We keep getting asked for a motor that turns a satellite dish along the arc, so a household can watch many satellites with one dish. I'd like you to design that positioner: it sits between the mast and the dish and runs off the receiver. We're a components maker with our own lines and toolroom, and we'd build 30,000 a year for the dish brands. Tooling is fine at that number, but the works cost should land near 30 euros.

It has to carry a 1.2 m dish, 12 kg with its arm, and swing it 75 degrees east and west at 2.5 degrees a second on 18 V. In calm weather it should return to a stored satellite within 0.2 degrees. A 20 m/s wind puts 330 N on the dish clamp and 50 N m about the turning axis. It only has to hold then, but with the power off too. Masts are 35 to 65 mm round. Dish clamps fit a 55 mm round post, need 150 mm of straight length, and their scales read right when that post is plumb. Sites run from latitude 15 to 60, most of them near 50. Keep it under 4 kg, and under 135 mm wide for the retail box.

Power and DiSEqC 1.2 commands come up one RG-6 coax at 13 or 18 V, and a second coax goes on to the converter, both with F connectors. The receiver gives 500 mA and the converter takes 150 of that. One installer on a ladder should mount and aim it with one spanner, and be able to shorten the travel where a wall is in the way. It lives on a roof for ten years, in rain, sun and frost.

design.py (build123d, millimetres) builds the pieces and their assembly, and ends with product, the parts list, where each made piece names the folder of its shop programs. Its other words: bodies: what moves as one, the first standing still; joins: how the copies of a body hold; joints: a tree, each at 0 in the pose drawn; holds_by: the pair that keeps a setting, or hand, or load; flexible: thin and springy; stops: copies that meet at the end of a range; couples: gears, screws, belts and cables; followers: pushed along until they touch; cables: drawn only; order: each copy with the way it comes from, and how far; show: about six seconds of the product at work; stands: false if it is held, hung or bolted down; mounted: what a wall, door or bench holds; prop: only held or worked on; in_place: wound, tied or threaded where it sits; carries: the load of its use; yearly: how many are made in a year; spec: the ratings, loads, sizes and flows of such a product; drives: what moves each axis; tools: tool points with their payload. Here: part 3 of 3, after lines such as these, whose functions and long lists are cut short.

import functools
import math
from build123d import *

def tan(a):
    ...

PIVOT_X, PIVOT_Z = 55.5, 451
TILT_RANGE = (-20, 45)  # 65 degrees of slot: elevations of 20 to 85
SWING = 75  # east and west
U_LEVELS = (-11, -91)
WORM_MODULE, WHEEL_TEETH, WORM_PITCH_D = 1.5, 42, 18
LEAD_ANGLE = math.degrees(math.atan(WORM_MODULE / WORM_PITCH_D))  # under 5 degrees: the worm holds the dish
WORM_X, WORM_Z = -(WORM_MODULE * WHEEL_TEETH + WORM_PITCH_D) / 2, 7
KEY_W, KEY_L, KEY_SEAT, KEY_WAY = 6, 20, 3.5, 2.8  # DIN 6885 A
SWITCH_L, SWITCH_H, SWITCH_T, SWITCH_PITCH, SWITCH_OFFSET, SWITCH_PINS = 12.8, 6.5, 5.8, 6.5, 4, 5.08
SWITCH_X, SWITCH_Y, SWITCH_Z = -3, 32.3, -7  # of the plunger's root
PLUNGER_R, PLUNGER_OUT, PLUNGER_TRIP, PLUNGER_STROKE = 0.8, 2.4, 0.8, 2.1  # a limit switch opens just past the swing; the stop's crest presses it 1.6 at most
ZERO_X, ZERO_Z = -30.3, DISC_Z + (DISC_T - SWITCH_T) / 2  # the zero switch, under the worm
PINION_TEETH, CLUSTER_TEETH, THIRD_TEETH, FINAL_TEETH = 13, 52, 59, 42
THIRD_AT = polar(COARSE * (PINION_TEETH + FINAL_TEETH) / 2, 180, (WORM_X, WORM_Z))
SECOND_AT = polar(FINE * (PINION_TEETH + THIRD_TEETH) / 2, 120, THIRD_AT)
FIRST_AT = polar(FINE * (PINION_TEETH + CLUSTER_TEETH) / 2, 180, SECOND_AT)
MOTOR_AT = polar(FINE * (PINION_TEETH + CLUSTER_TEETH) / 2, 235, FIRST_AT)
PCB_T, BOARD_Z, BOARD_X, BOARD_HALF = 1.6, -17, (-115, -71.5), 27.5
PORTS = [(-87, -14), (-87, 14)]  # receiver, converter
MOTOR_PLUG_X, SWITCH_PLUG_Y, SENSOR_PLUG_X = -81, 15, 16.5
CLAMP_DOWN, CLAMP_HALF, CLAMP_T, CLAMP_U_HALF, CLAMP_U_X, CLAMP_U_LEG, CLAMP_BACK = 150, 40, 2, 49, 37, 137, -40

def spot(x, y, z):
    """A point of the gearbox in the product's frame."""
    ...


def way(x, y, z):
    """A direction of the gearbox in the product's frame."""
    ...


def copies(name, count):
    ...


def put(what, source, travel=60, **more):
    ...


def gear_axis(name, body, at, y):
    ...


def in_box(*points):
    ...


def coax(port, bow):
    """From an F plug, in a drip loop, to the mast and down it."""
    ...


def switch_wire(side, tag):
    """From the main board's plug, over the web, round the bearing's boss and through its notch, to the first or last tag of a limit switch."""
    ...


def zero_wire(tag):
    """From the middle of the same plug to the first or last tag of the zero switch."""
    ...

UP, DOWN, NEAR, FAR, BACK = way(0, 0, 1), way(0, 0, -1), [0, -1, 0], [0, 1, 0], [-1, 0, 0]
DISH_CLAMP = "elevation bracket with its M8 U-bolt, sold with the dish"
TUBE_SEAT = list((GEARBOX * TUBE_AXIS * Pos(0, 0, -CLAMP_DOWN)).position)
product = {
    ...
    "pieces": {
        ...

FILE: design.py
        "Dish U-bolt": {"bought": DISH_CLAMP, "material": "steel", "finish": "zinc steel", "prop": True,
                        "threads": [{"male": True, "d": 8, "pitch": 1.25, "from": [-CLAMP_U_LEG, y, 0], "to": [-50, y, 0]} for y in (-CLAMP_U_HALF, CLAMP_U_HALF)]},
        "Dish jaw": {"bought": "clamp jaw, sold with the dish", "material": "steel", "finish": "zinc steel", "prop": True},
        "Dish nut": {"bought": "ISO4032 M8", "prop": True},
        "Dish washer": {"bought": "ISO7089 M8", "prop": True},
        "Dish bolt": {"bought": "ISO4017 M8x16", "prop": True},
        "Dish bolt nut": {"bought": "ISO4032 M8", "prop": True},
    },
    # Wedge, sliding bush, bell crank, adjusting screws and limit stops move only while they are set, and stand in their bodies as set
    "bodies": {
        "mast": ["Mast-1", "Mast cap-1", "Tape-1"],
        "bracket": ["Bracket-1", *copies("U-bolt", 2), *copies("Jaw", 2), *copies("Jaw nut", 4)],
        "gearbox": ["Housing-1", "Cover-1", "Gasket-1", *copies("Cheek washer", 4), *copies("Pivot bolt", 2), *copies("Lock bolt", 2), *copies("Case screw", 6), *copies("Sealing washer", 6), *copies("Case dowel", 2),
                    "Adjuster seal-1", *copies("Blanking plug", 2), "Lip seal-1", "Lower bearing outer-1", "Upper bearing outer-1", "Shim-1",
                    "Fixed bush-1", *copies("Bush screw", 2), *copies("Thrust bearing outer", 2), "Thrust washer-1", "Sliding bush-1", "Wedge-1", *copies("Wedge spring", 2), "Crank pin-1", "Bell crank-1", "Keeper plate-1", *copies("Keeper screw", 2), "Mesh screw-1", "End play screw-1",
                    "Motor plate-1", "Gear plate-1", *copies("Standoff", 2), *copies("Frame screw", 2), *copies("Gear pin", 3), "Short spacer-1", *copies("Middle spacer", 2), *copies("Long spacer", 2),
                    "Motor case-1", *copies("Motor screw", 2), "Sensor board-1", *copies("Foot screw", 2), *copies("Limit switch", 3), *copies("Switch screw", 6),
                    "Main board-1", *copies("Board screw", 3), "Button cover-1", *copies("F socket", 2), *copies("Socket nut", 2), *copies("F plug", 2), *copies("Boot", 2)],
        "output": ["Output shaft-1", "Key-1", "Stop disc-1", "Worm wheel-1", "Circlip-1", "Lower bearing inner-1", "Upper bearing inner-1", *copies("Limit stop", 2), *copies("Stop screw", 2), *copies("Stop nut", 2),
                   "Tube-1", "Cross bolt-1", "Cross nut-1", "Dish bracket-1", "Dish U-bolt-1", "Dish jaw-1", *copies("Dish nut", 2),
                   *copies("Dish washer", 4), *copies("Dish bolt", 4), *copies("Dish bolt nut", 4)],
        "worm": ["Worm-1", "Worm gear-1", *copies("Thrust bearing inner", 2)],
        "third gear": ["Third gear-1", *copies("Gear bush", 2)],
        "second gear": ["Cluster gear-2"],
        "first gear": ["Cluster gear-1"],
        "rotor": ["Motor shaft-1", "Motor pinion-1", "Magnet-1"],
        "west plunger": ["Switch plunger-1"],
        "east plunger": ["Switch plunger-2"],
        "zero plunger": ["Switch plunger-3"],
    },
    "joins": [
        ["Mast cap-1", "Mast-1", "press"], ["Tape-1", "Mast-1", "glue"],
        ["Lip seal-1", "Housing-1", "press"], ["Upper bearing outer-1", "Cover-1", "press"],
        ["Lower bearing inner-1", "Output shaft-1", "press"], ["Worm wheel-1", "Output shaft-1", "press"], ["Circlip-1", "Output shaft-1", "snap"],
        *[[c, "Housing-1", "press"] for c in (*copies("Case dowel", 2), "Crank pin-1", *copies("Boot", 2))],
        *[[c, "Housing-1", "snap"] for c in copies("Blanking plug", 2)],
        ["Gasket-1", "Housing-1", "glue"],  # self-adhesive on its underside
        *[[c, "Motor plate-1", "press"] for c in (*copies("Gear pin", 3), *copies("Standoff", 2))],
        *[[c, "Third gear-1", "press"] for c in copies("Gear bush", 2)],
        ["Motor pinion-1", "Motor shaft-1", "press"], ["Magnet-1", "Motor shaft-1", "press"], ["Sensor board-1", "Motor case-1", "solder"],
        *[[c, "Main board-1", "solder"] for c in copies("F socket", 2)],
        ["Adjuster seal-1", "Cover-1", "snap"], ["Dish jaw-1", "Tube-1", "clamp"],
    ],
    "joints": [
        # Heading is set before the cables are taped to the mast, and held by the four nuts at 6 N m (3.5 kN a leg, 135 N m about the mast); tilt is held by the four cheek bolts at 12 N m
        {"name": "heading", "type": "hinge", "on": "mast", "moves": "bracket", "at": [0, 0, PIVOT_Z + sum(U_LEVELS) / 2], "axis": [0, 0, 1], "holds_by": ["Jaw-1", "Mast-1"]},
        {"name": "tilt", "type": "hinge", "on": "bracket", "moves": "gearbox", "at": [PIVOT_X, 0, PIVOT_Z], "axis": [0, -1, 0], "range": list(TILT_RANGE), "holds_by": ["Cheek washer-3", "Bracket-1"]},
        {"name": "output", "type": "hinge", "on": "gearbox", "moves": "output", "at": spot(0, 0, 0), "axis": UP, "range": [-SWING, SWING]},
        gear_axis("worm", "worm", (WORM_X, WORM_Z), 0),
        gear_axis("third gear", "third gear", THIRD_AT, 28),
        gear_axis("second gear", "second gear", SECOND_AT, 23),
        gear_axis("first gear", "first gear", FIRST_AT, 19),
        gear_axis("rotor", "rotor", MOTOR_AT, 0),
        *[{"name": f"{name} switch", "type": "slide", "on": "gearbox", "moves": f"{name} plunger", "at": spot(SWITCH_X, side * SWITCH_Y, SWITCH_Z + SWITCH_T / 2), "axis": [0, side, 0], "range": [0, PLUNGER_STROKE]} for name, side in (("west", -1), ("east", 1))],
        {"name": "zero switch", "type": "slide", "on": "gearbox", "moves": "zero plunger", "at": spot(ZERO_X, 0, ZERO_Z + SWITCH_T / 2), "axis": way(-1, 0, 0), "range": [-PLUNGER_TRIP, PLUNGER_STROKE - PLUNGER_TRIP]},
    ],
    "stops": [{"joint": "tilt", "at": a, "between": ["Lock bolt-1", "Bracket-1"]} for a in TILT_RANGE],
    "couples": [
        {"follows": "worm", "drive": "output", "ratio": WHEEL_TEETH, "between": ["Worm-1", "Worm wheel-1"]},
        {"follows": "third gear", "drive": "worm", "ratio": -FINAL_TEETH / PINION_TEETH, "between": ["Third gear-1", "Worm gear-1"]},
        {"follows": "second gear", "drive": "third gear", "ratio": -THIRD_TEETH / PINION_TEETH, "between": ["Cluster gear-2", "Third gear-1"]},
        {"follows": "first gear", "drive": "second gear", "ratio": -CLUSTER_TEETH / PINION_TEETH, "between": ["Cluster gear-1", "Cluster gear-2"]},
        {"follows": "rotor", "drive": "first gear", "ratio": -CLUSTER_TEETH / PINION_TEETH, "between": ["Motor pinion-1", "Cluster gear-1"]},
    ],
    "followers": [{"joint": f"{name} switch", "between": [f"Switch plunger-{k}", cam], "toward": -1} for k, name, cam in ((1, "west", "Limit stop-1"), (2, "east", "Limit stop-2"), (3, "zero", "Stop disc-1"))],
    # 4.5 mN m at 191 mA, through 9,853 : 1 at 28 per cent (worm in molybdenum grease 42, spur train 66): 12 N m, and 19 N m at the current limit
    "drives": [{"joint": "output", "by": ["Motor case-1", "Motor shaft-1"], "rated": 12, "peak": 19, "speed": 2.5}],
    "tools": [{"on": "Tube-1", "at": TUBE_SEAT, "payload_kg": 12}],  # a steel dish of 1.2 m with its arm
    # Supply: 13 or 18 V from a receiver's 500 mA output, over coax 1 to F socket-1: 350 mA at most for the positioner, and 150 mA through F socket-2 and coax 2 for the converter.
    # Motor rail: 13 or 18 V behind choke and Schottky diode. The diode takes about 0.4 V; choke, H-bridge U3, shunt and limit switches, held to 3 ohms together, take 0.6 V at 12 N m. U3 limits the motor to 285 mA within 10 per cent. Logic rail: 5 V, 30 mA, from U1. With the Hall sensor that is 349 mA at most.
    # Motor and Hall sensor (on the motor rail, 5 mA): U3 and an input of U2, over the five-core lead from J3 to the sensor board.
    # Limit switches: in series with the motor, each bridged by a diode so that the drive can back away, over two wires each from J4. U2 reads the shunt: no current is a limit, full current a stall.
    # When a limit switch opens, the motor's current runs out into the rails through D7 or D8.
    # Zero switch (Limit switch-3): an input of U2, over two wires from J4; it tells east from west, and resets the count whenever the output passes zero.
    # U2 stores the east and west limits that the receiver sets over DiSEqC 1.2, and stops the motor at them.
    # U2 reads the line's voltage: it eases the motor when a weak receiver sags, and when the line drops it brakes and stores the count on C2's charge (30 ms).
    # A bead of silicone holds the switches' wires in their notches
    # There is no brake, fan or stop button: the worm holds the dish, and the receiver cuts the supply.
    "cables": [
        coax(PORTS[0], [([121, -14, 317], [-0.5, 0, -1]), ([72, -9, 272], [-1, 0.1, -0.75])]),
        coax(PORTS[1], [([130, 14, 318], [-0.15, 0, -1]), ([87, 9, 279], [-1, -0.1, -0.55])]),
        {"d": 2.4, "finish": "grey plastic", "through": in_box(((MOTOR_PLUG_X, -BOARD_HALF - 1, -13), (0, -1, 0)), ((-79.5, -39.8, -1), (0, 0, 1)), ((MOTOR_AT[0] + SENSOR_PLUG_X, -29, MOTOR_AT[1]), (0, 1, 0)))},
        *[switch_wire(side, tag) for side in (-1, 1) for tag in (-1, 1)],
        *[zero_wire(tag) for tag in (-1, 1)],
    ],
    "order": [
        {"put": ["Housing-1"]},
        put("Lip seal-1", UP),
        put([*copies("Case dowel", 2), "Crank pin-1", "Button cover-1"], UP),
        {"group": "board", "steps": [{"put": ["Main board-1"]}, put(copies("F socket", 2), DOWN, 20)]},
        put("@board", UP, 80),
        put(copies("Board screw", 3), UP),
        put(copies("Socket nut", 2), DOWN, 30),
        *[put([f"Limit switch-{k}", f"Switch plunger-{k}"], UP) for k in (1, 2, 3)],
        put(copies("Switch screw", 6), UP),
        {"group": "stop set", "steps": [{"put": ["Stop disc-1"]}, put(copies("Limit stop", 2), UP, 15), put(copies("Stop nut", 2), UP, 15), put(copies("Stop screw", 2), DOWN, 15)]},
        {"group": "worm set", "steps": [
            {"put": ["Worm-1"]}, put("Worm gear-1", FAR, 20), put(["Thrust bearing inner-1", "Thrust bearing outer-1"], FAR, 15), put("Fixed bush-1", FAR, 15),
            put(["Thrust bearing inner-2", "Thrust bearing outer-2"], NEAR, 20), put("Thrust washer-1", NEAR, 15), put("Sliding bush-1", NEAR, 15)]},
        {"group": "spindle", "steps": [
            {"put": ["Output shaft-1"]}, put("@stop set", UP, 45), {"put": ["Key-1"], "path": [way(KEY_W, 0, 0), way(0, 0, 40)]}, put("Worm wheel-1", UP, 45), put("Circlip-1", UP, 20),
            put(["Lower bearing inner-1", "Lower bearing outer-1"], DOWN, 50)]},
        put("@spindle", UP, 100),
        put("@worm set", way(0, -tan(LEAD_ANGLE), 1), 50),
        put(copies("Bush screw", 2), UP, 30),
        put("Bell crank-1", UP, 30),
        put("Wedge-1", UP, 30),
        put(copies("Wedge spring", 2), UP, 20),
        put("Keeper plate-1", UP, 20),
        put(copies("Keeper screw", 2), UP, 20),
        put(["Mesh screw-1", "End play screw-1"], NEAR, 35),
        {"group": "bushed gear", "steps": [{"put": ["Third gear-1"]}, put("Gear bush-1", NEAR, 10), put("Gear bush-2", FAR, 10)]},
        {"group": "motor module", "steps": [
            {"put": ["Motor plate-1"]}, put(copies("Standoff", 2), NEAR, 55), put(copies("Gear pin", 3), FAR, 10),
            put(["Motor case-1", "Motor shaft-1"], NEAR, 40), put(copies("Motor screw", 2), FAR, 35), put("Motor pinion-1", FAR, 30),
            put("Sensor board-1", NEAR, 15), put("Magnet-1", NEAR, 15),
            put(["Short spacer-1", "Middle spacer-1", "Long spacer-1"], FAR, 35),
            put("Cluster gear-1", FAR, 30), put("Cluster gear-2", FAR, 30), put("@bushed gear", FAR, 30),
            put(["Middle spacer-2", "Long spacer-2"], FAR, 20), put("Gear plate-1", FAR, 10), put(copies("Frame screw", 2), FAR, 15)]},
        {"put": ["@motor module"], "path": [way(0, -3.5, 0), way(-3, 0, 0), way(0, 0, 60)]},
        put(copies("Foot screw", 2), UP),
        put("Gasket-1", UP),
        {"group": "lid", "steps": [{"put": ["Cover-1"]}, put("Shim-1", DOWN, 40), put(["Upper bearing inner-1", "Upper bearing outer-1"], DOWN, 40)]},
        put("@lid", UP),
        put(copies("Sealing washer", 6), DOWN),
        put(copies("Case screw", 6), DOWN),
        put("Adjuster seal-1", NEAR, 15),
        put(copies("Blanking plug", 2), DOWN, 40),
        put("Tube-1", DOWN, 40),
        put("Cross nut-1", NEAR, 35),
        put("Cross bolt-1", FAR, 80),
        {"group": "mount", "steps": [{"put": ["Bracket-1"]}, put(copies("U-bolt", 2), [1, 0, 0], 250)]},
        put("@mount", BACK, 150),
        put(copies("Cheek washer", 4)[0::2], NEAR, 15), put(copies("Cheek washer", 4)[1::2], FAR, 15),
        put(["Pivot bolt-1", "Lock bolt-1"], NEAR, 25), put(["Pivot bolt-2", "Lock bolt-2"], FAR, 25),
        put("Mast-1", BACK, 130),
        put(copies("Jaw", 2), BACK, 100),
        put(copies("Jaw nut", 4), BACK, 80),
        put("Mast cap-1", [0, 0, 1], 30),
        put(copies("F plug", 2), DOWN, 20),
        put(copies("Boot", 2), DOWN, 35),  # each is slid onto its cable before the plug is fitted
        {"put": ["Tape-1"], "in_place": "wound"},
        put(["Dish bracket-1", "Dish U-bolt-1"], [1, 0, 0], 150),  # the U-bolt is threaded through the slots beforehand
        put("Dish jaw-1", BACK, 85),
        put(copies("Dish nut", 2), BACK, 65),
        *[put(copies(name, 4)[k::2], side, 20) for k, (outside, within) in enumerate(((NEAR, FAR), (FAR, NEAR))) for name, side in (("Dish washer", outside), ("Dish bolt", outside), ("Dish bolt nut", within))],
    ],
    "show": [
        {"move": {"tilt": -8}, "seconds": 0.6}, {"move": {"tilt": 0}, "seconds": 0.6},
        {"move": {"heading": 12}, "seconds": 0.5}, {"move": {"heading": 0}, "seconds": 0.5},
        {"move": {"output": SWING}, "seconds": 1.2}, {"move": {"output": -SWING}, "seconds": 2.2}, {"move": {"output": 0}, "seconds": 1.2},
    ],
    "stands": False,
    "mounted": ["Mast-1"],
    "carries": [{"on": ["Tube-1"], "newtons": 120}],
    "spec": {"grams": 3600, "volts": 18, "watts": 6.3,
             "loads": [{"on": "Tube-1", "newtons": 330, "way": BACK, "at": TUBE_SEAT}, {"joint": "output", "newton_metres": 50}]},
}
